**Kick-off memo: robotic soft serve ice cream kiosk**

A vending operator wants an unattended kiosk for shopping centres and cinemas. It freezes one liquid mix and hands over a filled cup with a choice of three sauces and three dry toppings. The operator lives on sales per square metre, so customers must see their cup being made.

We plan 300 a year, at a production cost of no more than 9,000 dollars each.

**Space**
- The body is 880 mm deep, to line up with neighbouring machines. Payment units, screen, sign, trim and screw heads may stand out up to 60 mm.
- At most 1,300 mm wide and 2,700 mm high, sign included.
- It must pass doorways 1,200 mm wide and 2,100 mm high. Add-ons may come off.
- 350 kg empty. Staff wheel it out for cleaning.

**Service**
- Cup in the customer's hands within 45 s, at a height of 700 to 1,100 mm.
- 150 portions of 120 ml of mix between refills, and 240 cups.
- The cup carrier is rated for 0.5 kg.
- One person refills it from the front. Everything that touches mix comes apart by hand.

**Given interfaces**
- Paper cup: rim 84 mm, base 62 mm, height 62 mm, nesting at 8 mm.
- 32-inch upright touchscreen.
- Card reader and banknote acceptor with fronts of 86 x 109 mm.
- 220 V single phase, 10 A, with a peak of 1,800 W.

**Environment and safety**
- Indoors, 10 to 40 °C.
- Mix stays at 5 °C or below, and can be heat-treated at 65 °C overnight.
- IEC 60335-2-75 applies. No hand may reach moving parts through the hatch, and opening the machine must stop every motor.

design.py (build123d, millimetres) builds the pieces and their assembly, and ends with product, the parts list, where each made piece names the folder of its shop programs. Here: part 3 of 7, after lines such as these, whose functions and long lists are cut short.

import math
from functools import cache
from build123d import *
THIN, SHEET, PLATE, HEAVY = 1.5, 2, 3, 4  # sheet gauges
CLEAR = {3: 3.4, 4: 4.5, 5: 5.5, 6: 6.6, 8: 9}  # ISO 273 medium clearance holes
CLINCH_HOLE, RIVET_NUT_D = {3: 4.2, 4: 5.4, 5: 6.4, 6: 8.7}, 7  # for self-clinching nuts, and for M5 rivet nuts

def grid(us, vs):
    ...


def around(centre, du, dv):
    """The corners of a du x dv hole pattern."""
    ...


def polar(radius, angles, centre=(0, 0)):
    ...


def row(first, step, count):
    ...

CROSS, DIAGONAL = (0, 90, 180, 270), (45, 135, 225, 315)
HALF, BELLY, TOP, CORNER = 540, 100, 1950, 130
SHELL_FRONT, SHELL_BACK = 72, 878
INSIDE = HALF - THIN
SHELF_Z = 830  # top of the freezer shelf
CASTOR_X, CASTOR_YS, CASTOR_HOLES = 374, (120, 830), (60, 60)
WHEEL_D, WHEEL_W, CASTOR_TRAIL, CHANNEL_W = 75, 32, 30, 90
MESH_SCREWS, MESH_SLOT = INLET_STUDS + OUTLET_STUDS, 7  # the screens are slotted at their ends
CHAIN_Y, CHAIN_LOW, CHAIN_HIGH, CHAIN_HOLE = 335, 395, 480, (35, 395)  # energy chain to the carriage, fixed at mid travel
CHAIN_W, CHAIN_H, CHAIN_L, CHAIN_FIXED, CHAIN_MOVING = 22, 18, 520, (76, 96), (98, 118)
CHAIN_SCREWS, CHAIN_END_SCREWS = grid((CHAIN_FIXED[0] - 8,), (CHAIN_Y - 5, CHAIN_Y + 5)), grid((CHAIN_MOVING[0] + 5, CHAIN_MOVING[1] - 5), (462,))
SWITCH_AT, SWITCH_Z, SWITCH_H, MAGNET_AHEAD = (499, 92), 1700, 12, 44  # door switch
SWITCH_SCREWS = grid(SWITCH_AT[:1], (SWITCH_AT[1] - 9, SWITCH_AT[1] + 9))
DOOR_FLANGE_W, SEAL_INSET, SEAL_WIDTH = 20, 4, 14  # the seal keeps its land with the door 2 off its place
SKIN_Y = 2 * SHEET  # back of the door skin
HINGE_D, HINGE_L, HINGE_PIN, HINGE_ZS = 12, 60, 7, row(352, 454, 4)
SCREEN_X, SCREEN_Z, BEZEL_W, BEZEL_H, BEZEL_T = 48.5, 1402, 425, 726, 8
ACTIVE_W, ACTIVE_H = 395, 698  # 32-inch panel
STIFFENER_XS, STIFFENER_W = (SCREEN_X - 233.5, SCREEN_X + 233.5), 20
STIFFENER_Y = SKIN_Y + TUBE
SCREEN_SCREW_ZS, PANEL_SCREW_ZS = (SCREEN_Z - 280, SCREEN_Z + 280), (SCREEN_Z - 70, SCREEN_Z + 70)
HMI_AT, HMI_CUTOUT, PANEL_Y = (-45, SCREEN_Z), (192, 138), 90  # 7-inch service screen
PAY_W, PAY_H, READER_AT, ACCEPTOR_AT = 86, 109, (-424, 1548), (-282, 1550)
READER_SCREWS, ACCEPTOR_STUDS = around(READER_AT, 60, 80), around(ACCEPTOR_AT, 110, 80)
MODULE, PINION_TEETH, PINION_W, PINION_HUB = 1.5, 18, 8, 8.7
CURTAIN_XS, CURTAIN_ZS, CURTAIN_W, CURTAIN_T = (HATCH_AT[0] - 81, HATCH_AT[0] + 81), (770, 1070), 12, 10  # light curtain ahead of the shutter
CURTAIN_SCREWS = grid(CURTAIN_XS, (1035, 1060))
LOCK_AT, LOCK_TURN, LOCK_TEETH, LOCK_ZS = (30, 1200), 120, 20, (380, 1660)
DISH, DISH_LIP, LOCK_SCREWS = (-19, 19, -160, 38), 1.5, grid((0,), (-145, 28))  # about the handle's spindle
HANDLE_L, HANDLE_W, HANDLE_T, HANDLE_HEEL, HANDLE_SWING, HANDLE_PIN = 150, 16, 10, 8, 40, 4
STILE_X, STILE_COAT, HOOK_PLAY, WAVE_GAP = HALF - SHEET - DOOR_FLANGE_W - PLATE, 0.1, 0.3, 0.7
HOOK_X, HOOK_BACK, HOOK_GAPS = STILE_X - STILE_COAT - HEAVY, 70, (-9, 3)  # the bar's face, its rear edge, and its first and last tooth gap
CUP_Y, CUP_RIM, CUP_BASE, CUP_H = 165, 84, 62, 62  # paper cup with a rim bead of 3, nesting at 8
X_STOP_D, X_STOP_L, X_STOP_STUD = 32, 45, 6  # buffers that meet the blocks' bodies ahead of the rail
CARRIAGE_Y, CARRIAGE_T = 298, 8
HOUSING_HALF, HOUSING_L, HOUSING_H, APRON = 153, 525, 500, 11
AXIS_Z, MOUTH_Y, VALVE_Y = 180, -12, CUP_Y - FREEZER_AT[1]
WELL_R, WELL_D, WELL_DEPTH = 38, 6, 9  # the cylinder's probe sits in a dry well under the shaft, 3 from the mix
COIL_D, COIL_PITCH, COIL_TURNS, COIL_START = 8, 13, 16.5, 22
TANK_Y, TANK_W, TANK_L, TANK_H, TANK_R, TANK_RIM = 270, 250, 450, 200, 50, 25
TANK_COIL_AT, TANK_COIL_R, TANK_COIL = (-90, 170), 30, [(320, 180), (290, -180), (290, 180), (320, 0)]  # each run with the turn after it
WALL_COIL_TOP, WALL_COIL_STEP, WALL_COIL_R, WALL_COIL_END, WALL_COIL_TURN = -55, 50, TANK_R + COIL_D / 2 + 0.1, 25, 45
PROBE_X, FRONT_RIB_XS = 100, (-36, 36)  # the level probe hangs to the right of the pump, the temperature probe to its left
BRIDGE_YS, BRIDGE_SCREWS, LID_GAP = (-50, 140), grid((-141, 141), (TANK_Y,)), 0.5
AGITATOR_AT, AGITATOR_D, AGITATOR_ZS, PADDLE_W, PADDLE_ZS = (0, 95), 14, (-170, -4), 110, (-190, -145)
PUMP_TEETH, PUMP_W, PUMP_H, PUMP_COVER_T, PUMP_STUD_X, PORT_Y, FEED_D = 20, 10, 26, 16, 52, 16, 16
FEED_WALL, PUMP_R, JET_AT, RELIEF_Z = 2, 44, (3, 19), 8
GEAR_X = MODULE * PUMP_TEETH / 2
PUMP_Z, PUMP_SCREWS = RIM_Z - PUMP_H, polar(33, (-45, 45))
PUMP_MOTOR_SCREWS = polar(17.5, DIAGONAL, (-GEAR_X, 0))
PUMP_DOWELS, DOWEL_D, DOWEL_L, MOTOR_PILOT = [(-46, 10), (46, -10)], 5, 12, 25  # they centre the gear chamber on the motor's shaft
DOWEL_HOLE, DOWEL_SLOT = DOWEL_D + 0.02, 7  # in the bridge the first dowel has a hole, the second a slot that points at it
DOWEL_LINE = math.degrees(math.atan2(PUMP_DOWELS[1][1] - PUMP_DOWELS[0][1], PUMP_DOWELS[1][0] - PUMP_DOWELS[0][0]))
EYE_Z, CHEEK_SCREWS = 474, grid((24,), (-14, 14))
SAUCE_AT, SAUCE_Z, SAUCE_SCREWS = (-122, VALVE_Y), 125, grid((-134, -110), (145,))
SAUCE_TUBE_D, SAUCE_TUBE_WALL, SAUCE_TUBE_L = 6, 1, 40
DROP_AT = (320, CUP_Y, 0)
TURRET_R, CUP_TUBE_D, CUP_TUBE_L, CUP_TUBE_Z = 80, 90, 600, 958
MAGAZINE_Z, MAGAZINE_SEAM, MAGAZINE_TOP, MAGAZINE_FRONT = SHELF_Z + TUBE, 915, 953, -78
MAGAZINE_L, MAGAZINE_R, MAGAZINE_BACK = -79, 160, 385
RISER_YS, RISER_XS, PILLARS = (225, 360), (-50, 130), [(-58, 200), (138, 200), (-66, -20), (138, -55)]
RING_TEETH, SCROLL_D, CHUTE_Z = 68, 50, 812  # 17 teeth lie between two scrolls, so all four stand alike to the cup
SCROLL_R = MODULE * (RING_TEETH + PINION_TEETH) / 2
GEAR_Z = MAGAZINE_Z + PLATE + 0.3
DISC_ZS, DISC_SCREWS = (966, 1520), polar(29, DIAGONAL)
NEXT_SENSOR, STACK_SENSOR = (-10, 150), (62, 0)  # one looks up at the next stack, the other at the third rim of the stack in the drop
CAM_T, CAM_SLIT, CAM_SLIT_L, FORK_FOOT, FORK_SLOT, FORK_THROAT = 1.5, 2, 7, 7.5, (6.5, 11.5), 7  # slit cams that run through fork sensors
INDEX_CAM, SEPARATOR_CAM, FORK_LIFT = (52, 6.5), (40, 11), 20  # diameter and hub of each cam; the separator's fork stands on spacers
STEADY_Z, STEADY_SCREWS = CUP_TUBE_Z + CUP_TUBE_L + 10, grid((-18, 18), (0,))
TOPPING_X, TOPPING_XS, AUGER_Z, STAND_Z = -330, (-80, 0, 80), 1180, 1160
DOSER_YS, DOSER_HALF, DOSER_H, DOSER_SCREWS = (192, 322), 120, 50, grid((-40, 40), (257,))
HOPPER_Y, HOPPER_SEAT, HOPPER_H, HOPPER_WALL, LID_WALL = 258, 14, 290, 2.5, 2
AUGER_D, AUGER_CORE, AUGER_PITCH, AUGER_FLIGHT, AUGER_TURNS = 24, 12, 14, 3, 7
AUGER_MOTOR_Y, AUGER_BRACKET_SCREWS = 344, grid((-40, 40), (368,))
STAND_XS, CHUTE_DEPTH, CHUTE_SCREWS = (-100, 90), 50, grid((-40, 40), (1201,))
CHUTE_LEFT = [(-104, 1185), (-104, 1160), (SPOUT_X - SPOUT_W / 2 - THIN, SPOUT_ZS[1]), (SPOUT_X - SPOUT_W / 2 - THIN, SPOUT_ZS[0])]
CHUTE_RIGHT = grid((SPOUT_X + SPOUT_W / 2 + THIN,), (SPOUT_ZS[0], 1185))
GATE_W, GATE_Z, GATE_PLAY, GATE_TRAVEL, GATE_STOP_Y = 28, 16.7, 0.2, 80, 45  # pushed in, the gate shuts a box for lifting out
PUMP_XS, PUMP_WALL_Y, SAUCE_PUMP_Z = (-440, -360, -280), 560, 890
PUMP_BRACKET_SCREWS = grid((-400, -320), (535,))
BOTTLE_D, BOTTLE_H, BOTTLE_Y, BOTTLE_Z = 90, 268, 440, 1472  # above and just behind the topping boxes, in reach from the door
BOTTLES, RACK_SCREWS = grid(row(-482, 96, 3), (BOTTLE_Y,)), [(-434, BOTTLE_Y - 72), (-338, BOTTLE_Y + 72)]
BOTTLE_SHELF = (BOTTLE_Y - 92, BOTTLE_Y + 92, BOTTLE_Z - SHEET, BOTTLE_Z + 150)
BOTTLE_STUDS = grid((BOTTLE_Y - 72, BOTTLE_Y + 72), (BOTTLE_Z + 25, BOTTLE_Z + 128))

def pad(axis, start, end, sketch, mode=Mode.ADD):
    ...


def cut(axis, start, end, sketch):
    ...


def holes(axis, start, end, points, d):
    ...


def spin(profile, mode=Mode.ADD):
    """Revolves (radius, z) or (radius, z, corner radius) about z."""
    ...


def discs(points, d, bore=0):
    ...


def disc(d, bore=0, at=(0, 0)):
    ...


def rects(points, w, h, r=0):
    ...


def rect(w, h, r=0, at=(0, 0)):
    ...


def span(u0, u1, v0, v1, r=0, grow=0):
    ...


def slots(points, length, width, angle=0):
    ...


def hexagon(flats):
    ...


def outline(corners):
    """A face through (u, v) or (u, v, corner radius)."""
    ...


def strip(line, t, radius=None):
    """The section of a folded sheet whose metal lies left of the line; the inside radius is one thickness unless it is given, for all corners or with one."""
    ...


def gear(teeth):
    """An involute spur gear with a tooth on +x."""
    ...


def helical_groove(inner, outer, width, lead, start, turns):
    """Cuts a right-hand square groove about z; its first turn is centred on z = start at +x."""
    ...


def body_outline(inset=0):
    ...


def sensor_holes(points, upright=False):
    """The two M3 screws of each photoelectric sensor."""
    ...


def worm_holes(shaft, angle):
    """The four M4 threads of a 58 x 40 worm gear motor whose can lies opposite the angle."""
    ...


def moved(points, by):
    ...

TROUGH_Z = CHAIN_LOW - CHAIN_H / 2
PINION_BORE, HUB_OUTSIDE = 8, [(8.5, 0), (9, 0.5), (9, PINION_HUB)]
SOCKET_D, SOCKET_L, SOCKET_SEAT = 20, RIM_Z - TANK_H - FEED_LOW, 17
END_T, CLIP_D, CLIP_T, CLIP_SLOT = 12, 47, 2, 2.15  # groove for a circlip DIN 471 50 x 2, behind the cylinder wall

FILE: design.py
@cache
def make_actuator_cheek():
    with BuildPart() as cheek:
        pad("z", -24, 24, strip([(34, 0), (8, 0), (8, VALVE_Y - 14)], PLATE))
        holes("x", 8, 8 + PLATE, [(VALVE_Y, 0)], 6.2)
        holes("y", -PLATE, 0, CHEEK_SCREWS, CLEAR[5])
    return cheek.part


SAUCE_NOZZLES = polar(9, (150, 270, 30), SAUCE_AT)


def make_sauce_bracket():
    x, y = SAUCE_AT
    with BuildPart() as bracket:
        pad("x", x - 20, x + 20, strip([(y - 18, SAUCE_Z), (0, SAUCE_Z), (0, SAUCE_Z + 30)], SHEET))
        holes("z", SAUCE_Z, SAUCE_Z + SHEET, SAUCE_NOZZLES, SAUCE_TUBE_D + 0.2)
        holes("y", -SHEET, 0, SAUCE_SCREWS, CLEAR[4])
    return bracket.part


@cache
def make_sauce_nozzle():
    with BuildPart() as nozzle:
        pad("z", -SAUCE_TUBE_L / 2, SAUCE_TUBE_L / 2, disc(SAUCE_TUBE_D, SAUCE_TUBE_D - 2 * SAUCE_TUBE_WALL))
    return nozzle.part


# Mix tank and gear pump

def tank_form(inset):
    """The tank's inside at inset 0 and its outside at inset -THIN, with the rim's top on z = 0."""
    with BuildPart() as form:
        pad("z", inset - TANK_H, inset, rect(TANK_W - 2 * THIN - 2 * inset, TANK_L - 2 * THIN - 2 * inset, TANK_R - THIN - inset))
        fillet(form.edges().group_by(Axis.Z)[0], 20 - inset)
        pad("z", inset, 20, rect(TANK_W + 300, TANK_L + 300))
        fillet(form.edges().filter_by_position(Axis.Z, inset - 0.01, inset + 0.01).filter_by(lambda e: abs(e.center().X) < TANK_W / 2 + 1 and abs(e.center().Y) < TANK_L / 2 + 1), 7.5 + inset)
    return form.part


def make_mix_tank():
    with BuildPart() as tank:
        add(tank_form(-THIN))
        add(tank_form(0), mode=Mode.SUBTRACT)
        pad("z", -TANK_H - 10, 10, rect(TANK_W + 2 * TANK_RIM, TANK_L + 2 * TANK_RIM, 20), Mode.INTERSECT)
        holes("z", -TANK_H - 10, -TANK_H + 10, [(0, -PORT_Y)], SOCKET_D + 0.1)
        holes("z", -10, 0, moved(BRIDGE_SCREWS, (0, -TANK_Y)), CLEAR[5])
    return tank.part


def make_tank_coil():
    """Soldered under the tank's floor; it follows the wall coil."""
    with BuildPart() as coil:
        with BuildLine():
            here, heading = Vector(*TANK_COIL_AT), Vector(0, -1)
            for length, angle in TANK_COIL:
                here = Line(here, here + heading * length) @ 1
                if angle:
                    here, heading = JernArc(here, heading, TANK_COIL_R, angle) @ 1, -heading
        with BuildSketch(Plane(TANK_COIL_AT, z_dir=(0, -1, 0))):
            add(disc(COIL_D, COIL_D - 2))
        sweep()
    return coil.part


def wall_coil_runs():
    """Three laps of the tank, to and fro: each straight with the way that the bend after it turns, its angle and its radius."""
    short, long, runs = TANK_W - 2 * TANK_R, TANK_L - 2 * TANK_R, []
    for first, last in ((WALL_COIL_END, WALL_COIL_TURN), (WALL_COIL_TURN, WALL_COIL_TURN), (WALL_COIL_TURN, WALL_COIL_END)):
        runs += [(length, "in", 90, WALL_COIL_R) for length in (first, long, short, long)] + [(last, "down", 180, WALL_COIL_STEP / 2)]
    return runs[:-1] + [(WALL_COIL_END, None, 0, 0)]


WALL_COIL_START = (TANK_W / 2 - TANK_R - WALL_COIL_END, TANK_L / 2 - TANK_R + WALL_COIL_R, WALL_COIL_TOP)


def make_wall_coil():
    """Soldered round the tank's wall. With the floor coil and the agitator it holds the mix at 4 deg C."""
    with BuildPart() as coil:
        with BuildLine():
            here, heading = Vector(*WALL_COIL_START), Vector(1, 0, 0)
            for length, way, angle, radius in wall_coil_runs():
                here = Line(here, here + heading * length) @ 1
                if way:
                    side = Vector(0, 0, -1) if way == "down" else Vector(0, 0, 1).cross(heading)
                    side *= -1 if way == "in" and side.dot(here) > 0 else 1
                    end = here + (side * 2 if way == "down" else side + heading) * radius
                    here, heading = TangentArc(here, end, tangent=heading) @ 1, -heading if way == "down" else side
        with BuildSketch(Plane(WALL_COIL_START, z_dir=(1, 0, 0))):
            add(disc(COIL_D, COIL_D - 2))
        sweep()
    return coil.part


LID_YS = [(-TANK_L / 2 - TANK_RIM, BRIDGE_YS[0] - LID_GAP), (BRIDGE_YS[1] + LID_GAP, TANK_L / 2 + TANK_RIM)]
KNOB_AT = (0, sum(LID_YS[0]) / 2)


def lid_section():
    half = HOUSING_HALF + 0.5 + THIN
    return strip([(half, -12), (half, THIN), (-half, THIN), (-half, -12)], THIN)


def make_tank_lid():
    with BuildPart() as lid:
        pad("y", *LID_YS[0], lid_section())
        holes("z", 0, THIN, [KNOB_AT], CLEAR[5])
    return lid.part


def make_rear_lid():
    with BuildPart() as lid:
        pad("y", *LID_YS[1], lid_section())
    return lid.part


AGITATOR_SCREWS, AGITATOR_STUDS = polar(15.5, (0, 180), (0, 7)), polar(31, (0, 180))
AGITATOR_SOCKET, AGITATOR_SCREW_Z = 17, -13
AGITATOR_SPIGOT, AGITATOR_FLANGE, AGITATOR_HEADS, AGITATOR_FACE = 20, 9, 10, 22  # the last three are heights over the tank's rim
AGITATOR_GROOVE, DRAIN_D, DRAIN_Z = (25, 21, 1.2), 5, 13.5  # groove for an O-ring 21 x 1.5
AGITATOR_OUTSIDE = [(AGITATOR_SPIGOT / 2 - 0.5, 0), (AGITATOR_SPIGOT / 2, 0.5), (AGITATOR_SPIGOT / 2, PLATE), (37, PLATE), (37, AGITATOR_FLANGE), (22, AGITATOR_FLANGE), (22, AGITATOR_FACE)]

AGITATOR_INSIDE = [(6.05, AGITATOR_FACE), (6.05, DRAIN_Z - DRAIN_D / 2), (3.05, DRAIN_Z - DRAIN_D / 2), (3.05, 7), (8, 7), (8, 0.5), (8.5, 0)]  # shaft seal 6 x 16 x 7


def make_pump_bridge():
    """Two thumb screws hold it; it lifts out with pump, agitator and probes for washing."""
    with BuildPart() as bridge:
        pad("z", 0, PLATE, span(-TANK_W / 2 - TANK_RIM, TANK_W / 2 + TANK_RIM, *BRIDGE_YS, 2))
        holes("z", 0, PLATE, moved(BRIDGE_SCREWS, (0, -TANK_Y)) + PUMP_SCREWS, CLEAR[5])
        holes("z", 0, PLATE, PUMP_MOTOR_SCREWS, CLEAR[4])
        holes("z", 0, PLATE, [(-GEAR_X, 0)], MOTOR_PILOT)  # cut in one set-up with the dowels' hole and slot
        holes("z", 0, PLATE, PUMP_DOWELS[:1], DOWEL_HOLE)
        cut("z", 0, PLATE, slots(PUMP_DOWELS[1:], DOWEL_SLOT, DOWEL_HOLE, DOWEL_LINE))
        holes("z", 0, PLATE, [(-PROBE_X, 0), (PROBE_X, 0)], 12.4)
        holes("z", 0, PLATE, [AGITATOR_AT], AGITATOR_SPIGOT + 0.3)
        holes("z", 0, PLATE, moved(AGITATOR_STUDS, AGITATOR_AT), 4)
        holes("z", 0, PLATE, [JET_AT], 7)
    return bridge.part


def make_agitator_housing():
    """Keeps motor and mix apart: a shaft seal below, and over it a chamber that drains outside the tank. Two hand nuts free it with its motor."""
    with BuildPart() as housing:
        spin(AGITATOR_OUTSIDE + AGITATOR_INSIDE)
        cut("z", PLATE, PLATE + AGITATOR_GROOVE[2], disc(*AGITATOR_GROOVE[:2]))
        holes("z", PLATE, AGITATOR_FLANGE, AGITATOR_STUDS, CLEAR[4])
        holes("z", PLATE, AGITATOR_FACE, AGITATOR_SCREWS, CLEAR[3])
        holes("z", PLATE, AGITATOR_HEADS, AGITATOR_SCREWS, 6)
        holes("y", -AGITATOR_OUTSIDE[-1][0], 0, [(0, DRAIN_Z)], DRAIN_D)
    return housing.part


def make_agitator_shaft():
    low, top = AGITATOR_ZS
    with BuildPart() as shaft:
        pad("z", low, top, disc(AGITATOR_D))
        holes("z", top - AGITATOR_SOCKET, top, [(0, 0)], 6)
        holes("x", 0, AGITATOR_D, [(0, AGITATOR_SCREW_Z)], 4)
    return shaft.part


def make_agitator_paddle():
    with BuildPart() as paddle:
        pad("y", -PLATE / 2, PLATE / 2, span(-PADDLE_W / 2, PADDLE_W / 2, *PADDLE_ZS, 10))
        cut("y", -PLATE, PLATE, span(-AGITATOR_D / 2 - 0.1, AGITATOR_D / 2 + 0.1, AGITATOR_ZS[0], 0))
    return paddle.part


SHAFT_WAY, PIN_SEAT, PUMP_GROOVE = 8.5, 7.98, (77, 70, 2)  # groove for an O-ring 71 x 2.5
PORT_D, THROTTLE_D = 11, 3.5  # the throttle's 2 kPa draw 4 ml of air through the jet for each 9 ml of mix
AIR_WAY, RELIEF_WAY, RELIEF_TAPPED, SOCKET_LEAD = 2.5, 3.5, 13, 0.8


def pump_oval():
    return outline([(-76, 0, 12), (0, -54, PUMP_R), (76, 0, 12), (0, 54, PUMP_R)])


def make_pump_body():
    with BuildPart() as body:
        pad("z", 0, PUMP_H, pump_oval())
        cut("z", 0, PUMP_W + 0.1, discs([(-GEAR_X, 0), (GEAR_X, 0)], 2 * (GEAR_X + MODULE) + 0.2) + slots([(0, 0)], 2 * PORT_Y + 12, 12, 90))
        cut("z", 0, PUMP_GROOVE[2], disc(*PUMP_GROOVE[:2]))
        holes("z", 0, PUMP_H, [(-GEAR_X, 0)], SHAFT_WAY)
        holes("z", PUMP_H - 12, PUMP_H, [(-GEAR_X, 0)], 22)  # shaft seal 8 x 22 x 7
        holes("z", PUMP_H - 5, PUMP_H, [(-GEAR_X, 0)], 44)
        holes("z", 0, 21, [(GEAR_X, 0)], PIN_SEAT)
        holes("z", 0, 14, grid((-PUMP_STUD_X, PUMP_STUD_X), (0,)), 6)
        holes("z", PUMP_H - 12, PUMP_H, PUMP_SCREWS, 5)
        holes("z", PUMP_H - DOWEL_L + PLATE - 1, PUMP_H, PUMP_DOWELS, DOWEL_D - 0.02)
        holes("z", PUMP_H - 10, PUMP_H, [JET_AT], 4)
        holes("z", PUMP_W, PUMP_H, [JET_AT], AIR_WAY)
        holes("y", -PUMP_R - 1, RELIEF_TAPPED - PUMP_R, [(0, RELIEF_Z)], 8)
        holes("y", -PUMP_R, -PORT_Y, [(0, RELIEF_Z)], RELIEF_WAY)
    return body.part


def make_pump_cover():
    with BuildPart() as cover:
        pad("z", -PUMP_COVER_T, 0, pump_oval())
        holes("z", -PUMP_COVER_T, 0, grid((-PUMP_STUD_X, PUMP_STUD_X), (0,)), CLEAR[6])
        holes("z", -PUMP_COVER_T, 0, [(0, -PORT_Y)], PORT_D)
        holes("z", -PUMP_COVER_T, 0, [(0, PORT_Y)], THROTTLE_D)
        holes("z", -PUMP_COVER_T, 10 - PUMP_COVER_T, grid((0,), (-PORT_Y, PORT_Y)), FEED_D + 0.2)
        chamfer(cover.edges().group_by(Axis.Z)[0].filter_by(lambda e: abs(e.length - math.pi * (FEED_D + 0.2)) < 0.01), SOCKET_LEAD)
    return cover.part


GEAR_BORE, KEYWAY_W, KEYWAY_TO = 8.05, 2.1, 5.1  # slides on a DIN 6885 key 2 x 2


def make_pump_idler_gear():
    with BuildPart() as wheel:
        pad("z", 0, PUMP_W, gear(PUMP_TEETH) - disc(GEAR_BORE))
    return wheel.part


def make_pump_drive_gear():
    with BuildPart() as wheel:
        add(make_pump_idler_gear())
        cut("z", 0, PUMP_W, span(0, KEYWAY_TO, -KEYWAY_W / 2, KEYWAY_W / 2))
    return wheel.part


# Cup magazine

SCROLLS, TURRET_AT, SEPARATOR_MOTOR = polar(SCROLL_R, DIAGONAL), (0, TURRET_R), (SCROLL_R, 0)
MAGAZINE_MOTOR_SCREWS = worm_holes(SEPARATOR_MOTOR, 180) + worm_holes(TURRET_AT, 270)
INDEX_FORK, SEPARATOR_FORK = [(x + d / 2 + FORK_THROAT + 2, y) for (x, y), (d, _) in ((TURRET_AT, INDEX_CAM), (SEPARATOR_MOTOR, SEPARATOR_CAM))]
INDEX_CAM_Z, SEPARATOR_CAM_Z = MAGAZINE_Z + PLATE + 1.5, GEAR_Z + PINION_HUB + PINION_W
BUSH_SEAT, SCROLL_SEAT = 25, 8.1
PILLAR_FLATS, PILLAR_L = 10, MAGAZINE_TOP - MAGAZINE_Z - 2 * PLATE
SCROLL_TOP, SCROLL_CORE, SCROLL_JOURNAL, SCROLL_FLAT = MAGAZINE_TOP - PLATE - 0.3 - GEAR_Z, 43, 8, 3
# The flight in the order in which it meets the cups: angle, underside and top, from the shelf on which the stack rests.
# Its tip enters between the two lowest rims, its top takes the stack, and its underside drives the last cup 10 out of its nest.
SCROLL_SHELF, SCROLL_REST, SCROLL_FLATS = 56, 325, [(1.5, 7.5), (40, 52)]  # one flat for the set screw, one in the hub
SCROLL_FLIGHT = [(0, 5, 5.8), (30, 4.6, 6.8), (60, 3.9, 7), (90, 2.8, 7), (120, 1.3, 7), (150, -0.6, 7), (180, -3, 7), (210, -5.8, 7),
                 (240, -8.6, 6), (270, -9.8, 3), (300, -10, 0.4), (326, -8.5, 0), (352, -2.5, 0)]
SCROLL_LOW, SCROLL_WALL, SCROLL_SKIRT, SCROLL_DRAFT = PINION_HUB + PINION_W + 0.2, 2, 1.5, math.tan(math.radians(0.6))
SCROLL_PARTING = [(SCROLL_REST + 4, SCROLL_SHELF + 5.4), (SCROLL_REST - 176, SCROLL_SHELF - 1)]  # it steps within the flight: where each half turn begins, and its height
SCROLL_HUB, SCROLL_SUNK = SCROLL_JOURNAL / 2 + SCROLL_WALL, 1  # only the hub bears on the magazine's top; the roof with its gate lies lower


def make_magazine_tray():
    z, relief = MAGAZINE_Z, 2 * PLATE + 0.5
    with BuildPart() as tray:
        pad("y", MAGAZINE_FRONT + relief, MAGAZINE_BACK, strip([(MAGAZINE_L, MAGAZINE_SEAM), (MAGAZINE_L, z), (MAGAZINE_R, z), (MAGAZINE_R, MAGAZINE_SEAM)], PLATE))
        pad("x", MAGAZINE_L + relief, MAGAZINE_R - relief, strip([(MAGAZINE_FRONT, MAGAZINE_SEAM), (MAGAZINE_FRONT, z), (0, z)], PLATE))
        holes("z", z, z + PLATE, [(0, 0)], CUP_TUBE_D + 0.2)
        holes("z", z, z + PLATE, SCROLLS, SCROLL_SEAT)
        holes("z", z, z + PLATE, [SEPARATOR_MOTOR, TURRET_AT], 13.4)
        holes("z", z, z + PLATE, MAGAZINE_MOTOR_SCREWS, CLEAR[4])
        holes("z", z, z + PLATE, PILLARS + grid(RISER_XS, RISER_YS), CLEAR[5])
        holes("z", z, z + PLATE, sensor_holes([NEXT_SENSOR]) + sensor_holes([INDEX_FORK, SEPARATOR_FORK], True), 3)
    return tray.part


def make_magazine_top():
    z = MAGAZINE_TOP
    with BuildPart() as top:
        pad("x", -130, MAGAZINE_R, strip([(215, z), (MAGAZINE_FRONT, z), (MAGAZINE_FRONT, MAGAZINE_SEAM + 1)], PLATE))
        holes("z", z - PLATE, z, [(0, 0)], CUP_RIM + 4)
        holes("z", z - PLATE, z, SCROLLS, SCROLL_SEAT)
        holes("z", z - PLATE, z, [TURRET_AT], BUSH_SEAT)
        holes("z", z - PLATE, z, PILLARS, CLEAR[5])
        holes("z", z - PLATE, z, [NEXT_SENSOR], 12)
        holes("z", z - PLATE, z, sensor_holes([STACK_SENSOR], True), 3)
        holes("y", MAGAZINE_FRONT, MAGAZINE_FRONT + PLATE, [(90, z - 15)], 4)
    return top.part


@cache
def make_pillar():
    with BuildPart() as pillar:
        pad("z", 0, PILLAR_L, hexagon(PILLAR_FLATS))
        holes("z", 0, 14, [(0, 0)], 5)
        holes("z", PILLAR_L - 14, PILLAR_L, [(0, 0)], 5)
    return pillar.part


CHUTE_L = GEAR_Z + PINION_HUB + PINION_W - 0.5 - CHUTE_Z


def make_cup_chute():
    with BuildPart() as chute:
        pad("z", 0, CHUTE_L, disc(CUP_TUBE_D, CUP_TUBE_D - 2 * THIN))
    return chute.part


RING_HUB, RING_SEAT = 98, CUP_TUBE_D + 0.3


def make_ring_gear():
    with BuildPart() as ring:
        pad("z", 0, PINION_HUB, disc(RING_HUB, RING_SEAT))
        pad("z", PINION_HUB, PINION_HUB + PINION_W, gear(RING_TEETH) - disc(RING_SEAT))
    return ring.part


def scroll_drum(d):
    """Widest at the parting line."""
    with BuildPart() as drum:
        for start, crest in SCROLL_PARTING:
            profile = [(0, SCROLL_LOW), *[(d / 2 - SCROLL_DRAFT * abs(z - crest), z) for z in (SCROLL_LOW, crest, SCROLL_TOP)], (0, SCROLL_TOP)]
            revolve(Plane.XZ.rotated((0, 0, start)) * outline(profile), Axis.Z, 180)
    return drum.part


JOURNAL_OUTSIDE = [(SCROLL_JOURNAL / 2 - 0.5, -3), (SCROLL_JOURNAL / 2, -2.5), (SCROLL_JOURNAL / 2, SCROLL_TOP + 2.5), (SCROLL_JOURNAL / 2 - 0.5, SCROLL_TOP + 3)]


@cache
def make_scroll_spindle():
    """Its flats clock the scroll to its pinion: at rest all four set screws look straight away from the cup."""
    with BuildPart() as spindle:
        spin([(0, -3)] + JOURNAL_OUTSIDE + [(0, SCROLL_TOP + 3)])
        for low, high in SCROLL_FLATS:
            cut("z", low, high, span(SCROLL_FLAT, SCROLL_JOURNAL, -SCROLL_JOURNAL, SCROLL_JOURNAL))
    return spindle.part


@cache
def make_scroll():
    """Moulded over its spindle. It strips one cup off the stack with each turn."""
    core, hub, roof = SCROLL_CORE / 2, SCROLL_HUB, SCROLL_TOP - SCROLL_SUNK - SCROLL_WALL
    skirt, taper = core - SCROLL_SKIRT, SCROLL_DRAFT * (roof - SCROLL_LOW)
    with BuildPart() as scroll:
        loft([Plane.XZ.rotated((0, 0, 180 + SCROLL_REST - angle)) * span(core - 2, SCROLL_D / 2 + 2, SCROLL_SHELF + under, SCROLL_SHELF + top) for angle, under, top in SCROLL_FLIGHT])
        add(scroll_drum(SCROLL_D), mode=Mode.INTERSECT)
        add(scroll_drum(SCROLL_CORE))
        spin([(hub, SCROLL_LOW), (skirt, SCROLL_LOW), (skirt - taper, roof, 1), (hub + taper, roof, 1)], Mode.SUBTRACT)
        spin([(hub, SCROLL_TOP), (hub + SCROLL_SUNK, SCROLL_TOP - SCROLL_SUNK), (SCROLL_D / 2, SCROLL_TOP - SCROLL_SUNK), (SCROLL_D / 2, SCROLL_TOP)], Mode.SUBTRACT)
        add(make_scroll_spindle(), mode=Mode.SUBTRACT)
    return scroll.part


CAM_HUB, CAM_SCREW_Z, INDEX_SLITS, SEPARATOR_SLITS = 18, 3.5, CROSS, [-180 / PINION_TEETH]


def cam_outside(d, hub):
    return [(CAM_HUB / 2 - 0.5, 0), (CAM_HUB / 2, 0.5), (CAM_HUB / 2, hub), (d / 2, hub), (d / 2, hub + CAM_T)]


def slit_cam(d, hub, angles):
    """Its set screw bears on the flat of the motor's shaft, which clocks the slits."""
    with BuildPart() as cam:
        spin([(PINION_BORE / 2, 0.5), (PINION_BORE / 2 + 0.5, 0)] + cam_outside(d, hub) + [(PINION_BORE / 2, hub + CAM_T)])
        for angle in angles:
            cut("z", hub, hub + CAM_T, slots(polar(d / 2, [angle]), 2 * CAM_SLIT_L, CAM_SLIT, angle))
        holes("x", 0, CAM_HUB / 2, [(0, CAM_SCREW_Z)], 4)
    return cam.part


def make_index_cam():
    """A slit for each tube: its edge stops the turret within 0.5 degrees, 0.7 at the tube."""
    return slit_cam(*INDEX_CAM, INDEX_SLITS)


def make_separator_cam():
    """It turns once with the scrolls, and its slit stops them at rest after each cup."""
    return slit_cam(*SEPARATOR_CAM, SEPARATOR_SLITS)


BUSH_OUTSIDE = [(12, -14), (BUSH_SEAT / 2 + 0.04, -13), (BUSH_SEAT / 2 + 0.04, 0), (22, 0), (22, 5)]
BUSH_INSIDE = [(10.05, 5), (10.05, -14)]


def make_thrust_bush():
    with BuildPart() as bush:
        spin(BUSH_OUTSIDE + BUSH_INSIDE)
    return bush.part


SPINDLE_Z, SPINDLE_SCREW_Z = INDEX_CAM_Z + INDEX_CAM[1] + CAM_T + 0.5, 11
SPINDLE_SEAT, SPINDLE_TOP, SPINDLE_SOCKET = MAGAZINE_TOP + 5 - SPINDLE_Z, DISC_ZS[0] - SPINDLE_Z, 19
SPINDLE_OUTSIDE = [(9.5, 0), (10, 0.5), (10, SPINDLE_SEAT), (34, SPINDLE_SEAT), (34, SPINDLE_TOP), (8, SPINDLE_TOP), (8, SPINDLE_TOP + 2.5), (7.5, SPINDLE_TOP + 3)]


def make_turret_spindle():
    with BuildPart() as spindle:
        spin([(0, SPINDLE_SOCKET), (4, SPINDLE_SOCKET), (4, 0)] + SPINDLE_OUTSIDE + [(0, SPINDLE_TOP + 3)])
        holes("z", SPINDLE_SEAT, SPINDLE_TOP, DISC_SCREWS, CLEAR[4])
        holes("x", 0, 10, [(0, SPINDLE_SCREW_Z)], 4)
    return spindle.part


@cache
def make_turret_disc():
    with BuildPart() as plate:
        pad("z", 0, SHEET, disc(2 * TURRET_R + 60, 16.2))
        holes("z", 0, SHEET, polar(TURRET_R, CROSS), CUP_TUBE_D + 0.2)
        holes("z", 0, SHEET, DISC_SCREWS, CLINCH_HOLE[4])
    return plate.part


def make_steady_plate():
    """Its neck runs out between two tubes and leaves all four mouths free."""
    wall, neck = INSIDE - DROP_AT[0], 8
    with BuildPart() as plate:
        pad("z", -HEAVY, 0, disc(68) + outline([(neck, -neck), (76, 76 - 2 * neck, 30), (wall, 52), (wall, 125), (90, 90 + 2 * neck, 30), (-neck, neck)]))
        holes("z", -HEAVY, 0, [(0, 0)], 19)
        holes("z", -HEAVY, 0, STEADY_SCREWS, CLINCH_HOLE[5])
    return plate.part


STEADY_OUTSIDE = [(6.5, -54), (7.9, -50), (7.9, 0), (27, 0), (27, 8)]


def make_steady_pin():
    """Guides the turret's upper disc; its wide holes let it be set on the turret's axis."""
    with BuildPart() as pin:
        spin([(0, -54)] + STEADY_OUTSIDE + [(0, 8)])
        holes("z", 0, 8, STEADY_SCREWS, 7)
    return pin.part


@cache
def make_cup_tube():
    with BuildPart() as tube:
        pad("z", 0, CUP_TUBE_L, disc(CUP_TUBE_D, CUP_TUBE_D - 2 * THIN))
    return tube.part


# Toppings, x from the middle box, and sauces, x from the cabinet's middle

def make_doser_block():
    seat = STAND_Z + DOSER_H - HOPPER_SEAT
    with BuildPart() as block:
        pad("z", STAND_Z, STAND_Z + DOSER_H, span(-DOSER_HALF, DOSER_HALF, *DOSER_YS, 4))
        cut("z", seat, seat + HOPPER_SEAT, rects(grid(TOPPING_XS, (HOPPER_Y,)), 34.8, 84.8, 7))
        cut("z", AUGER_Z, seat, rects(grid(TOPPING_XS, (HOPPER_Y,)), 22, 74, 7))
        holes("y", *DOSER_YS, grid(TOPPING_XS, (AUGER_Z,)), AUGER_D + 1)
        holes("z", STAND_Z, STAND_Z + DOSER_H, DOSER_SCREWS, CLEAR[5])
        holes("y", DOSER_YS[0], DOSER_YS[0] + 12, CHUTE_SCREWS, 4)
    return block.part


AUGER_START, AUGER_END, AUGER_SOCKET = -(AUGER_PITCH + AUGER_FLIGHT) / 2, AUGER_PITCH * AUGER_TURNS - AUGER_FLIGHT, 18  # both ends of the flight run out on +x
AUGER_FLAT, AUGER_FLATS = AUGER_CORE / 2 - 0.2, [(0, AUGER_FLIGHT), (AUGER_END - AUGER_FLIGHT, AUGER_END)]  # they take the flight's feather ends off
AUGER_L = AUGER_MOTOR_Y - 7 - (DOSER_YS[0] + 2)
AUGER_OUTSIDE = [(AUGER_D / 2, 0), (AUGER_D / 2, AUGER_END), (AUGER_CORE / 2 - 0.3, AUGER_END), (AUGER_CORE / 2 - 0.3, AUGER_END + AUGER_PITCH + 1),
                 (AUGER_D / 2 + 0.4, AUGER_END + AUGER_PITCH + 1), (AUGER_D / 2 + 0.4, AUGER_L - 16), (9, AUGER_L - 16), (9, AUGER_L)]


@cache
def make_auger():
    with BuildPart() as auger:
        spin([(0, 0)] + AUGER_OUTSIDE + [(3, AUGER_L), (3, AUGER_L - AUGER_SOCKET), (0, AUGER_L - AUGER_SOCKET)])
        helical_groove(AUGER_CORE / 2, AUGER_D / 2 + 1, AUGER_PITCH - AUGER_FLIGHT, AUGER_PITCH, AUGER_START, AUGER_TURNS + 1)
        for low, high in AUGER_FLATS:
            cut("z", low, high, span(AUGER_FLAT, AUGER_D, -AUGER_D, AUGER_D))
        holes("x", 0, 9, [(0, AUGER_L - 8)], 4)
    return auger.part


AUGER_MOTOR_SCREWS = [p for x in TOPPING_XS for p in polar(15.5, (0, 180), (x, AUGER_Z + 7))]


def make_auger_bracket():
    y = AUGER_MOTOR_Y
    with BuildPart() as bracket:
        pad("x", -DOSER_HALF + 10, DOSER_HALF - 10, strip([(y - SHEET, STAND_Z + 48), (y - SHEET, STAND_Z), (y + 34, STAND_Z)], SHEET))
        holes("y", y - SHEET, y, grid(TOPPING_XS, (AUGER_Z,)), 12.3)
        holes("y", y - SHEET, y, AUGER_MOTOR_SCREWS, CLEAR[3])
        holes("z", STAND_Z, STAND_Z + SHEET, AUGER_BRACKET_SCREWS, CLEAR[4])
    return bracket.part


HOPPER_ROWS = [(0, 33.6, 83.6, 7), (20, 34.4, 84.4, 7.4), (90, 66, 152, 12), (HOPPER_H, 73, 159, 15.5)]  # height, width, length, corner


def hopper_form(wall):
    with BuildPart() as form:
        loft([Plane.XY.offset(z) * rect(w - 2 * wall, length - 2 * wall, r - wall) for z, w, length, r in HOPPER_ROWS], ruled=True)
    return form.part


def gate_slot():
    return span(-GATE_W / 2, GATE_W / 2, GATE_Z, GATE_Z + SHEET, grow=GATE_PLAY)


@cache
def make_topping_box():
    with BuildPart() as box:
        add(hopper_form(0))
        add(hopper_form(HOPPER_WALL), mode=Mode.SUBTRACT)
        cut("y", -50, 50, gate_slot())
    return box.part


@cache
def make_topping_gate():
    """Drawn open; the shoulders of its grip meet the box when it is shut."""
    shoulder = -40.8 - GATE_TRAVEL
    with BuildPart() as gate:
        pad("z", 0, SHEET, span(-GATE_W / 2, GATE_W / 2, shoulder - 5, GATE_STOP_Y + 6, 3) + span(-22, 22, shoulder - 18, shoulder, 3))
        cut("z", 0, SHEET, rect(22, 74, 5))
        holes("z", 0, SHEET, [(0, GATE_STOP_Y)], 3)
    return gate.part


def lid_form(wall):
    """The lid's outside at wall 0; it stands on the box's rim at z = 0."""
    _, w, length, r = HOPPER_ROWS[-1]
    with BuildPart() as form:
        loft([Plane.XY.offset(z) * rect(w + 2 * (grow - wall), length + 2 * (grow - wall), r + grow - wall) for z, grow in ((-10, 3), (LID_WALL - wall, 2.7))])
        fillet(form.edges().group_by(Axis.Z)[-1], 2.6 - wall)
    return form.part


@cache
def make_topping_lid():
    with BuildPart() as lid:
        add(lid_form(0))
        add(lid_form(LID_WALL), mode=Mode.SUBTRACT)
    return lid.part


def chute_outline(top):
    (left, _), (_, knee), (spout, bend), (_, low) = CHUTE_LEFT
    right = CHUTE_RIGHT[0][0] + 2
    return outline([(left - 3, top, 3), (left - 3, knee - 2), (spout - 2, bend - 2), (spout - 2, low), (right, low), (right, top, 3)])


def make_chute_back():
    with BuildPart() as back:
        pad("y", -THIN, 0, chute_outline(STAND_Z + DOSER_H))
        holes("y", -THIN, 0, grid(TOPPING_XS, (AUGER_Z,)), AUGER_D + 2)
        holes("y", -THIN, 0, CHUTE_SCREWS, CLEAR[4])
    return back.part


def make_chute_front():
    with BuildPart() as front:
        pad("y", -THIN, 0, chute_outline(CHUTE_LEFT[0][1] + 3))
    return front.part


def make_chute_slope():
    with BuildPart() as wall:
        pad("y", -CHUTE_DEPTH, 0, strip(CHUTE_LEFT, THIN))
    return wall.part


def make_chute_wall():
    with BuildPart() as wall:
        pad("y", -CHUTE_DEPTH, 0, strip(CHUTE_RIGHT, THIN))
    return wall.part


SAUCE_PUMP_SCREWS = grid([x + dx for x in PUMP_XS for dx in (-25, 25)], (SAUCE_PUMP_Z,))


def make_pump_bracket():
    y = PUMP_WALL_Y
    with BuildPart() as bracket:
        pad("x", PUMP_XS[0] - 38, PUMP_XS[-1] + 38, strip([(y - 38, SHELF_Z), (y + SHEET, SHELF_Z), (y + SHEET, SAUCE_PUMP_Z + 32)], SHEET))
        holes("y", y, y + SHEET, grid(PUMP_XS, (SAUCE_PUMP_Z,)), 38)
        holes("y", y, y + SHEET, SAUCE_PUMP_SCREWS, CLINCH_HOLE[4])
        holes("z", SHELF_Z, SHELF_Z + SHEET, PUMP_BRACKET_SCREWS, CLEAR[4])
    return bracket.part


def make_bottle_rack():
    y, z = BOTTLE_Y, BOTTLE_Z
    section = [(y - 82, z), (y - 57, z), (y - 57, z + 60), (y + 57, z + 60), (y + 57, z), (y + 82, z)]
    with BuildPart() as rack:
        pad("x", BOTTLES[0][0] - 52, BOTTLES[-1][0] + 52, strip(section, THIN))
        holes("z", z + 50, z + 70, BOTTLES, BOTTLE_D + 2)
        holes("z", z, z + THIN, RACK_SCREWS, CLEAR[4])
    return rack.part


def make_bottle_shelf():
    """Its rear flange is a gusset."""
    front, back, low, top = BOTTLE_SHELF
    wall, end = PLATE - INSIDE, BOTTLES[-1][0] + 56
    with BuildPart() as shelf:
        pad("x", wall, end, strip([(front, low + 20), (front, low), (back, low), (back, top)], SHEET))
        cut("y", back - SHEET, back, outline([(wall + 20, top), (end, low + 20), (end, top)]))
        holes("z", low, BOTTLE_Z, RACK_SCREWS, CLINCH_HOLE[4])
    return shelf.part


def make_shelf_end():
    with BuildPart() as end:
        pad("x", 0, PLATE, span(*BOTTLE_SHELF, 3, 4))
        holes("x", 0, PLATE, BOTTLE_STUDS, 6)
    return end.part


# Standard parts

def shank(d, length):
    return [(0, -length), (0.39 * d, -length), (d / 2, 0.12 * d - length), (d / 2, 0)]


@cache
def cap_screw(d, length):
    head, key = {3: (5.5, 2.5), 4: (7, 3), 5: (8.5, 4), 6: (10, 5), 8: (13, 6)}[d]
    with BuildPart() as screw:
        spin(shank(d, length) + [(head / 2, 0), (head / 2, 0.9 * d), (0.45 * head, d), (0, d)])
        cut("z", 0.45 * d, d, hexagon(key))
    return screw.part


@cache
def button_screw(d, length):
    head, key = {3: (5.7, 2), 4: (7.6, 2.5), 5: (9.5, 3), 6: (10.5, 4)}[d]
    with BuildPart() as screw:
        spin(shank(d, length) + [(head / 2, 0), (head / 2, 0.08 * d), (0.45 * head, 0.22 * d), (0.39 * d + 0.1, 0.55 * d), (0, 0.55 * d)])
        cut("z", 0.22 * d, d, hexagon(key))
    return screw.part


@cache
def hex_bolt(d, length):
    with BuildPart() as bolt:
        spin(shank(d, length) + [(0, 0)])
        pad("z", 0, 5.3, hexagon(13))
    return bolt.part


@cache
def set_screw(d, length):
    with BuildPart() as screw:
        spin(shank(d, length) + [(0, 0)])
        cut("z", -d / 2, 0, hexagon(d / 2))
    return screw.part


@cache
def nut(d, flats, height):
    with BuildPart() as part:
        pad("z", 0, height, hexagon(flats) - disc(d))
    return part.part


@cache
def sleeve(d, bore, start, end):
    """Pins, studs, rods, washers, spacers, seals and bearing rings."""
    with BuildPart() as part:
        pad("z", start, end, disc(d, bore))
    return part.part


@cache
def turned(*profile):
    with BuildPart() as part:
        spin(profile)
    return part.part


@cache
def o_ring(bore, cord):
    with BuildPart() as ring:
        Torus((bore + cord) / 2, cord / 2)
    return ring.part


@cache
def brick(width, length, height, r=0):
    with BuildPart() as part:
        pad("z", 0, height, rect(width, length, r))
    return part.part


@cache
def clinch_nut(d):
    body, height = {3: (6.3, 1.5), 4: (7.9, 2), 5: (8.7, 2), 6: (11, 4)}[d]
    return turned((d / 2, -0.9), (CLINCH_HOLE[d] / 2, -0.9), (CLINCH_HOLE[d] / 2, 0), (body / 2, 0), (body / 2, height), (d / 2, height))


@cache
def rivet_nut():
    """Flush in its wall; the bulge behind the wall isn't drawn"""
    return turned((2.75, 0), (RIVET_NUT_D / 2, 0), (RIVET_NUT_D / 2, -11.5), (2.5, -11.5), (2.5, -4), (2.75, -4))


def check_valve():
    """Hangs by its flange in the top of the feed tube, lips down toward the cylinder. Its collar is squeezed 0.2 a side; its lips are drawn open"""
    bore = FEED_D / 2 - FEED_WALL
    return turned((4.5, 1), (4.5, -8), (4.1, -22), (4.7, -22), (bore + 0.2, -8), (bore + 0.2, 0), (7.75, 0), (7.75, 1))


def circlip():
    """DIN 471 50 x 2, sprung into its groove, with its lugs toward -y."""
    lugs = CLIP_D / 2 + 6.9
    with BuildPart() as clip:
        pad("z", 0, CLIP_T, disc(55.2, at=(0, 1)) + (span(-8.2, 8.2, -lugs, 0) & disc(2 * lugs)))
        cut("z", 0, CLIP_T, disc(CLIP_D) + span(-3.15, 3.15, -lugs, 0))
        holes("z", 0, CLIP_T, grid((-5.65, 5.65), (-27.3,)), 2.5)
    return clip.part


@cache
def grommet(hole, bore, t):
    lip = hole / 2 + 1.5
    return turned((bore / 2, -2), (lip, -2, 0.8), (lip, 0), (hole / 2, 0), (hole / 2, t), (lip, t), (lip, t + 2, 0.8), (bore / 2, t + 2))


def parallel_key(width, height, length):
    with BuildPart() as key:
        pad("x", 0, height, slots([(0, 0)], length, width, 90))
    return key.part


@cache
def thumb_screw(d, length):
    collar, head, height, thick = {4: (8, 16, 9.5, 3.5), 5: (10, 20, 11.5, 4)}[d]
    return turned(*shank(d, length), (collar / 2, 0), (collar / 2, height - thick), (head / 2, height - thick), (head / 2, height), (0, height))


@cache
def probe(depth):
    return turned((0, -depth), (3, -depth), (3, -16), (6, -16), (6, 3), (9, 3), (9, 22), (0, 22))


def well_probe():
    with BuildPart() as sensor:
        spin([(0, 0.5 - WELL_DEPTH), (2.2, 0.5 - WELL_DEPTH), (2.2, -6), (WELL_D / 2, -6), (WELL_D / 2, 18), (0, 18)])
        pad("z", 0, 10, hexagon(10))
    return sensor.part


@cache
def star_knob():
    with BuildPart() as knob:
        pad("z", 0, 14, disc(18))
        pad("z", 14, 26, disc(40) - discs(polar(24, DIAGONAL), 22))
        holes("z", 0, 20, [(0, 0)], 8)
    return knob.part


@cache
def buffer(d, height):
    """A rubber buffer with an M4 stud."""
    return turned((0, -6), (2, -6), (2, 0), (d / 2, 0), (d / 2, height, 1), (0, height))


@cache
def stop_pin():
    """A steel pin with an M6 stud, drawn as one with its polyurethane tyre"""
    with BuildPart() as pin:
        spin(shank(6, X_STOP_STUD) + [(X_STOP_D / 2, 0), (X_STOP_D / 2, X_STOP_L, 1), (0, X_STOP_L)])
        cut("z", X_STOP_L - 5, X_STOP_L, hexagon(5))
    return pin.part


# Bought units, to their catalogue sizes

@cache
def castor_plate():
    with BuildPart() as plate:
        pad("z", -3, 0, rect(80, 80, 6))
        holes("z", -3, 0, around((0, 0), *CASTOR_HOLES), CLEAR[8])
        pad("z", -12, -3, disc(56, 16.2))
    return plate.part


AXLE_Z = WHEEL_D / 2 - BELLY


@cache
def castor_fork():
    leg = outline([(24, -20), (-64, -20, 4), (-64, -36, 4), (-46, AXLE_Z - 13, 10), (-14, AXLE_Z - 13, 14)])
    with BuildPart() as fork:
        spin([(0, -4), (8, -4), (8, -12), (30, -12), (34, -17), (34, -23), (0, -23)])
        pad("x", -22, 22, leg)
        cut("x", -WHEEL_W / 2 - 1, WHEEL_W / 2 + 1, disc(WHEEL_D + 3, at=(-CASTOR_TRAIL, AXLE_Z)) + span(-70, 40, -BELLY, -36))
        pad("x", -22, 22, disc(10, at=(-CASTOR_TRAIL, AXLE_Z)))
        for start in (-28, 22):
            pad("x", start, start + 6, Pos(-CASTOR_TRAIL, AXLE_Z) * hexagon(14))
    return fork.part


@cache
def castor_wheel():
    return turned((5.05, -WHEEL_W / 2), (WHEEL_D / 2, -WHEEL_W / 2, 6), (WHEEL_D / 2, WHEEL_W / 2, 6), (5.05, WHEEL_W / 2))


@cache
def hinge_half(way):
    """way 1: the cabinet's half with the pin, below; -1: the door's half, above."""
    low, high = sorted((0, -way * HINGE_L / 2))
    with BuildPart() as half:
        pad("z", -HINGE_L / 2, HINGE_L / 2, span(0, HINGE_D / 2, *sorted((2 * way, 14 * way))))
        holes("z", -high, -low, [(0, 0)], HINGE_D + 0.4)
        pad("z", low, high, disc(HINGE_D))
        pad("z", 0, 18, disc(HINGE_PIN)) if way > 0 else holes("z", 0, 20, [(0, 0)], HINGE_PIN + 0.1)
    return half.part


# The swing handle: x out of the door's rim, about its spindle
DISH_BACK, HANDLE_PIVOT = STILE_X + PLATE - HALF, DISH_LIP - HANDLE_T / 2

HEAD_BACK, HEAD_FLOOR = -17, HANDLE_PIVOT - HANDLE_T / 2 * math.cos(math.radians(HANDLE_SWING)) - HANDLE_HEEL * math.sin(math.radians(HANDLE_SWING))


def lock_body():
    with BuildPart() as body:
        pad("x", DISH_BACK, 0, span(*DISH, 6))
        pad("x", 0, DISH_LIP, span(*DISH, 10, 4))
        holes("x", HEAD_BACK - 0.05, DISH_LIP, [(0, 0)], 34)
        cut("x", DISH_LIP - HANDLE_T, DISH_LIP, span(-HANDLE_W / 2, HANDLE_W / 2, -HANDLE_L, 0, 5, 1))
        holes("x", DISH_BACK, 0, [(0, 0)], 12.1)
        holes("x", DISH_BACK, DISH_BACK + 11, LOCK_SCREWS, 5)
    return body.part


def lock_pinion():
    face = HOOK_X + HEAVY - HALF
    with BuildPart() as pinion:
        pad("x", face - 6, face, gear(LOCK_TEETH))
        pad("x", face, DISH_BACK - 0.05, disc(18))
        pad("x", face, HEAD_BACK, disc(12))
        pad("x", HEAD_BACK, DISH_LIP, disc(30))
        cut("x", HEAD_FLOOR, DISH_LIP, rect(HANDLE_W + 0.2, 40))
        pad("y", -HANDLE_W / 2 - 1, HANDLE_W / 2 + 1, disc(HANDLE_PIN, at=(HANDLE_PIVOT, 0)))
    return pinion.part


def lock_handle():
    """The key in its tip holds it flush in the dish; freed, it swings out until its heel meets the spindle's head."""
    under, key = DISH_LIP - HANDLE_T, (0, 14 - HANDLE_L)
    with BuildPart() as handle:
        pad("x", under, DISH_LIP, span(-HANDLE_W / 2, HANDLE_W / 2, -HANDLE_L, HANDLE_HEEL, 4))
        holes("y", -HANDLE_W, HANDLE_W, [(HANDLE_PIVOT, 0)], HANDLE_PIN + 0.1)
        cut("x", DISH_LIP - 0.5, DISH_LIP, disc(13, 12, key))
        cut("x", under + 2, DISH_LIP, rect(1.6, 7, at=key))
    return handle.part


def touchscreen():
    with BuildPart() as screen:
        pad("y", SKIN_Y + 0.5, STIFFENER_Y - 1, rect(BEZEL_W, BEZEL_H, 3))
        pad("y", -BEZEL_T + 2, SKIN_Y + 0.5, rect(ACTIVE_W, ACTIVE_H, 1))
        pad("y", STIFFENER_Y - 1, STIFFENER_Y, rect(BEZEL_W - 40, BEZEL_H - 60))
        pad("y", STIFFENER_Y, STIFFENER_Y + 2, rects([(0, z - SCREEN_Z) for z in SCREEN_SCREW_ZS], STIFFENER_XS[1] - STIFFENER_XS[0] + 20, 40, 3))
        holes("y", STIFFENER_Y, STIFFENER_Y + 2, moved(grid(STIFFENER_XS, SCREEN_SCREW_ZS), (-SCREEN_X, -SCREEN_Z)), CLEAR[5])
    return screen.part


def card_reader():
    with BuildPart() as reader:
        pad("x", -PAY_W / 2, PAY_W / 2, outline([(0, -PAY_H / 2), (0, PAY_H / 2), (-38, PAY_H / 2, 6), (-46, 14 - PAY_H / 2, 20), (-34, -PAY_H / 2, 5)]))
        pad("y", -50, 0, rect(PAY_W, PAY_H, 6), Mode.INTERSECT)
        cut("x", -28, 28, span(-50, -30, 8 - PAY_H / 2, 9.5 - PAY_H / 2))  # card slot
        holes("y", -10, 0, moved(READER_SCREWS, (-READER_AT[0], -READER_AT[1])), 4)
    return reader.part


def bill_acceptor():
    with BuildPart() as unit:
        pad("y", SKIN_Y, SKIN_Y + 3, rect(126, PAY_H, 3))
        pad("y", SKIN_Y + 3, 110, span(-45, 45, -60, 190, 4))
        pad("y", -2, SKIN_Y, rect(PAY_W - 9, PAY_H - 9, 2))
        holes("y", SKIN_Y, SKIN_Y + 3, moved(ACCEPTOR_STUDS, (-ACCEPTOR_AT[0], -ACCEPTOR_AT[1])), CLEAR[4])
        holes("y", -2, 8, grid((-30, 30), (-40, 40)), 3)
    return unit.part


def acceptor_bezel():
    with BuildPart() as bezel:
        pad("y", -16, -2, rect(PAY_W, PAY_H, 4))
        pad("y", -2, 0, rect(PAY_W, PAY_H, 4) - rect(PAY_W - 8, PAY_H - 8, 2))
        pad("x", -38, 38, outline([(-16, -26), (-42, -20, 4), (-42, -10, 3), (-16, -4)]))
        pad("x", -38, 38, outline([(-16, 2), (-26, 8, 2), (-16, 16)]))
        cut("y", -16, -2, rect(70, 3, at=(0, -1)))  # note slot
        pad("y", -2, 7, discs(grid((-30, 30), (-40, 40)), 3))
    return bezel.part


def service_screen():
    with BuildPart() as hmi:
        pad("y", 0, 7, rect(204, 162, 8))
        cut("y", 6, 7, rect(156, 88, 1))
        pad("y", -30, 0, rect(HMI_CUTOUT[0] - 1, HMI_CUTOUT[1] - 1, 2))
        holes("y", 0, 5.5, around((0, 0), 150, 150), 4)
    return hmi.part


def computer():
    with BuildPart() as unit:
        pad("y", -36, 0, rect(130, 150, 4))
        cut("y", -36, -32, rects(grid(row(-50, 10, 11), (0,)), 5, 160))
        holes("y", -8, 0, around((0, 0), 75, 75), 4)
    return unit.part


@cache
def photo_sensor(sideways=False):
    with BuildPart() as sensor:
        pad("z", 0, 11, rect(26, 14, 1.5))
        holes("z", 0, 11, sensor_holes([(0, 0)]), CLEAR[3])
        holes("y", 6.5, 7, [(0, 5.5)], 7) if sideways else holes("z", 10.5, 11, [(0, 0)], 7)  # lens
    return sensor.part


@cache
def fork_sensor():
    """Its fork opens toward +y."""
    with BuildPart() as sensor:
        pad("z", 0, FORK_FOOT, rect(26, 2 * FORK_THROAT, 1.5))
        pad("x", -3.5, 3.5, span(-FORK_THROAT, FORK_THROAT + 9, 0, 15) - span(FORK_THROAT, 20, *FORK_SLOT))
        holes("z", 0, FORK_FOOT, sensor_holes([(0, 0)]), CLEAR[3])
    return sensor.part


def door_switch():
    """The switch and its magnet have the same housing."""
    with BuildPart() as switch:
        pad("z", 0, SWITCH_H, rect(28, 38, 2, SWITCH_AT))
        holes("z", 0, SWITCH_H, SWITCH_SCREWS, CLEAR[4])
    return switch.part


def door_seal():
    with BuildPart() as seal:
        pad("y", SHELL_FRONT - 6, SHELL_FRONT, body_outline(SEAL_INSET) - body_outline(SEAL_INSET + SEAL_WIDTH))  # the door squeezes it to 4
    return seal.part


def insect_screen(size, studs):
    with BuildPart() as mesh:
        pad("y", -3, 0, span(*size, 4))
        cut("y", -2.5, 0, span(*size, grow=-17))
        holes("y", -3, 0, studs, CLEAR[4])
        cut("y", -3, 0, slots([(x, z) for x, z in studs if x], MESH_SLOT, CLEAR[4]))
    return mesh.part


@cache
def light_curtain():
    """Emitter and receiver have the same housing; their beams cross the hatch between its collar and the shutter."""
    with BuildPart() as bar:
        pad("y", -CURTAIN_T, 0, span(-CURTAIN_W / 2, CURTAIN_W / 2, *CURTAIN_ZS, 1))
        holes("y", -7, 0, [(0, z) for x, z in CURTAIN_SCREWS[:2]], 3)
    return bar.part


def chain_end(xs, z):
    with BuildPart() as end:
        pad("x", *xs, rect(CHAIN_W, CHAIN_H, at=(CHAIN_Y, z)) - rect(CHAIN_W - 4, CHAIN_H - 4, at=(CHAIN_Y, z)))
    return end.part


def fixed_chain_end():
    with BuildPart() as end:
        add(chain_end(CHAIN_FIXED, CHAIN_LOW))
        pad("z", TROUGH_Z, TROUGH_Z + 2, span(CHAIN_FIXED[0] - 16, CHAIN_FIXED[0], CHAIN_Y - CHAIN_W / 2, CHAIN_Y + CHAIN_W / 2))
        holes("z", TROUGH_Z, TROUGH_Z + 2, CHAIN_SCREWS, CLEAR[3])
    return end.part


def moving_chain_end():
    back, low, top = CARRIAGE_Y + CARRIAGE_T, CHAIN_HIGH - CHAIN_H / 2, CHAIN_HIGH + CHAIN_H / 2
    with BuildPart() as end:
        add(chain_end(CHAIN_MOVING, CHAIN_HIGH))
        pad("x", *CHAIN_MOVING, span(back, CHAIN_Y - CHAIN_W / 2, low, top) + span(back, back + 3, low - 16, low))
        holes("y", back, back + 3, CHAIN_END_SCREWS, CLEAR[4])
    return end.part


def profile_rail(length, width, height, places, bore, head, sink):
    with BuildPart() as rail:
        pad("x", -length / 2, length / 2, span(-width / 2, width / 2, 0, height) - rects(grid((-width / 2, width / 2), (0.62 * height,)), width / 6, height / 4))
        holes("z", 0, height, grid(places, (0,)), bore)
        holes("z", height - sink, height, grid(places, (0,)), head)
    return rail.part
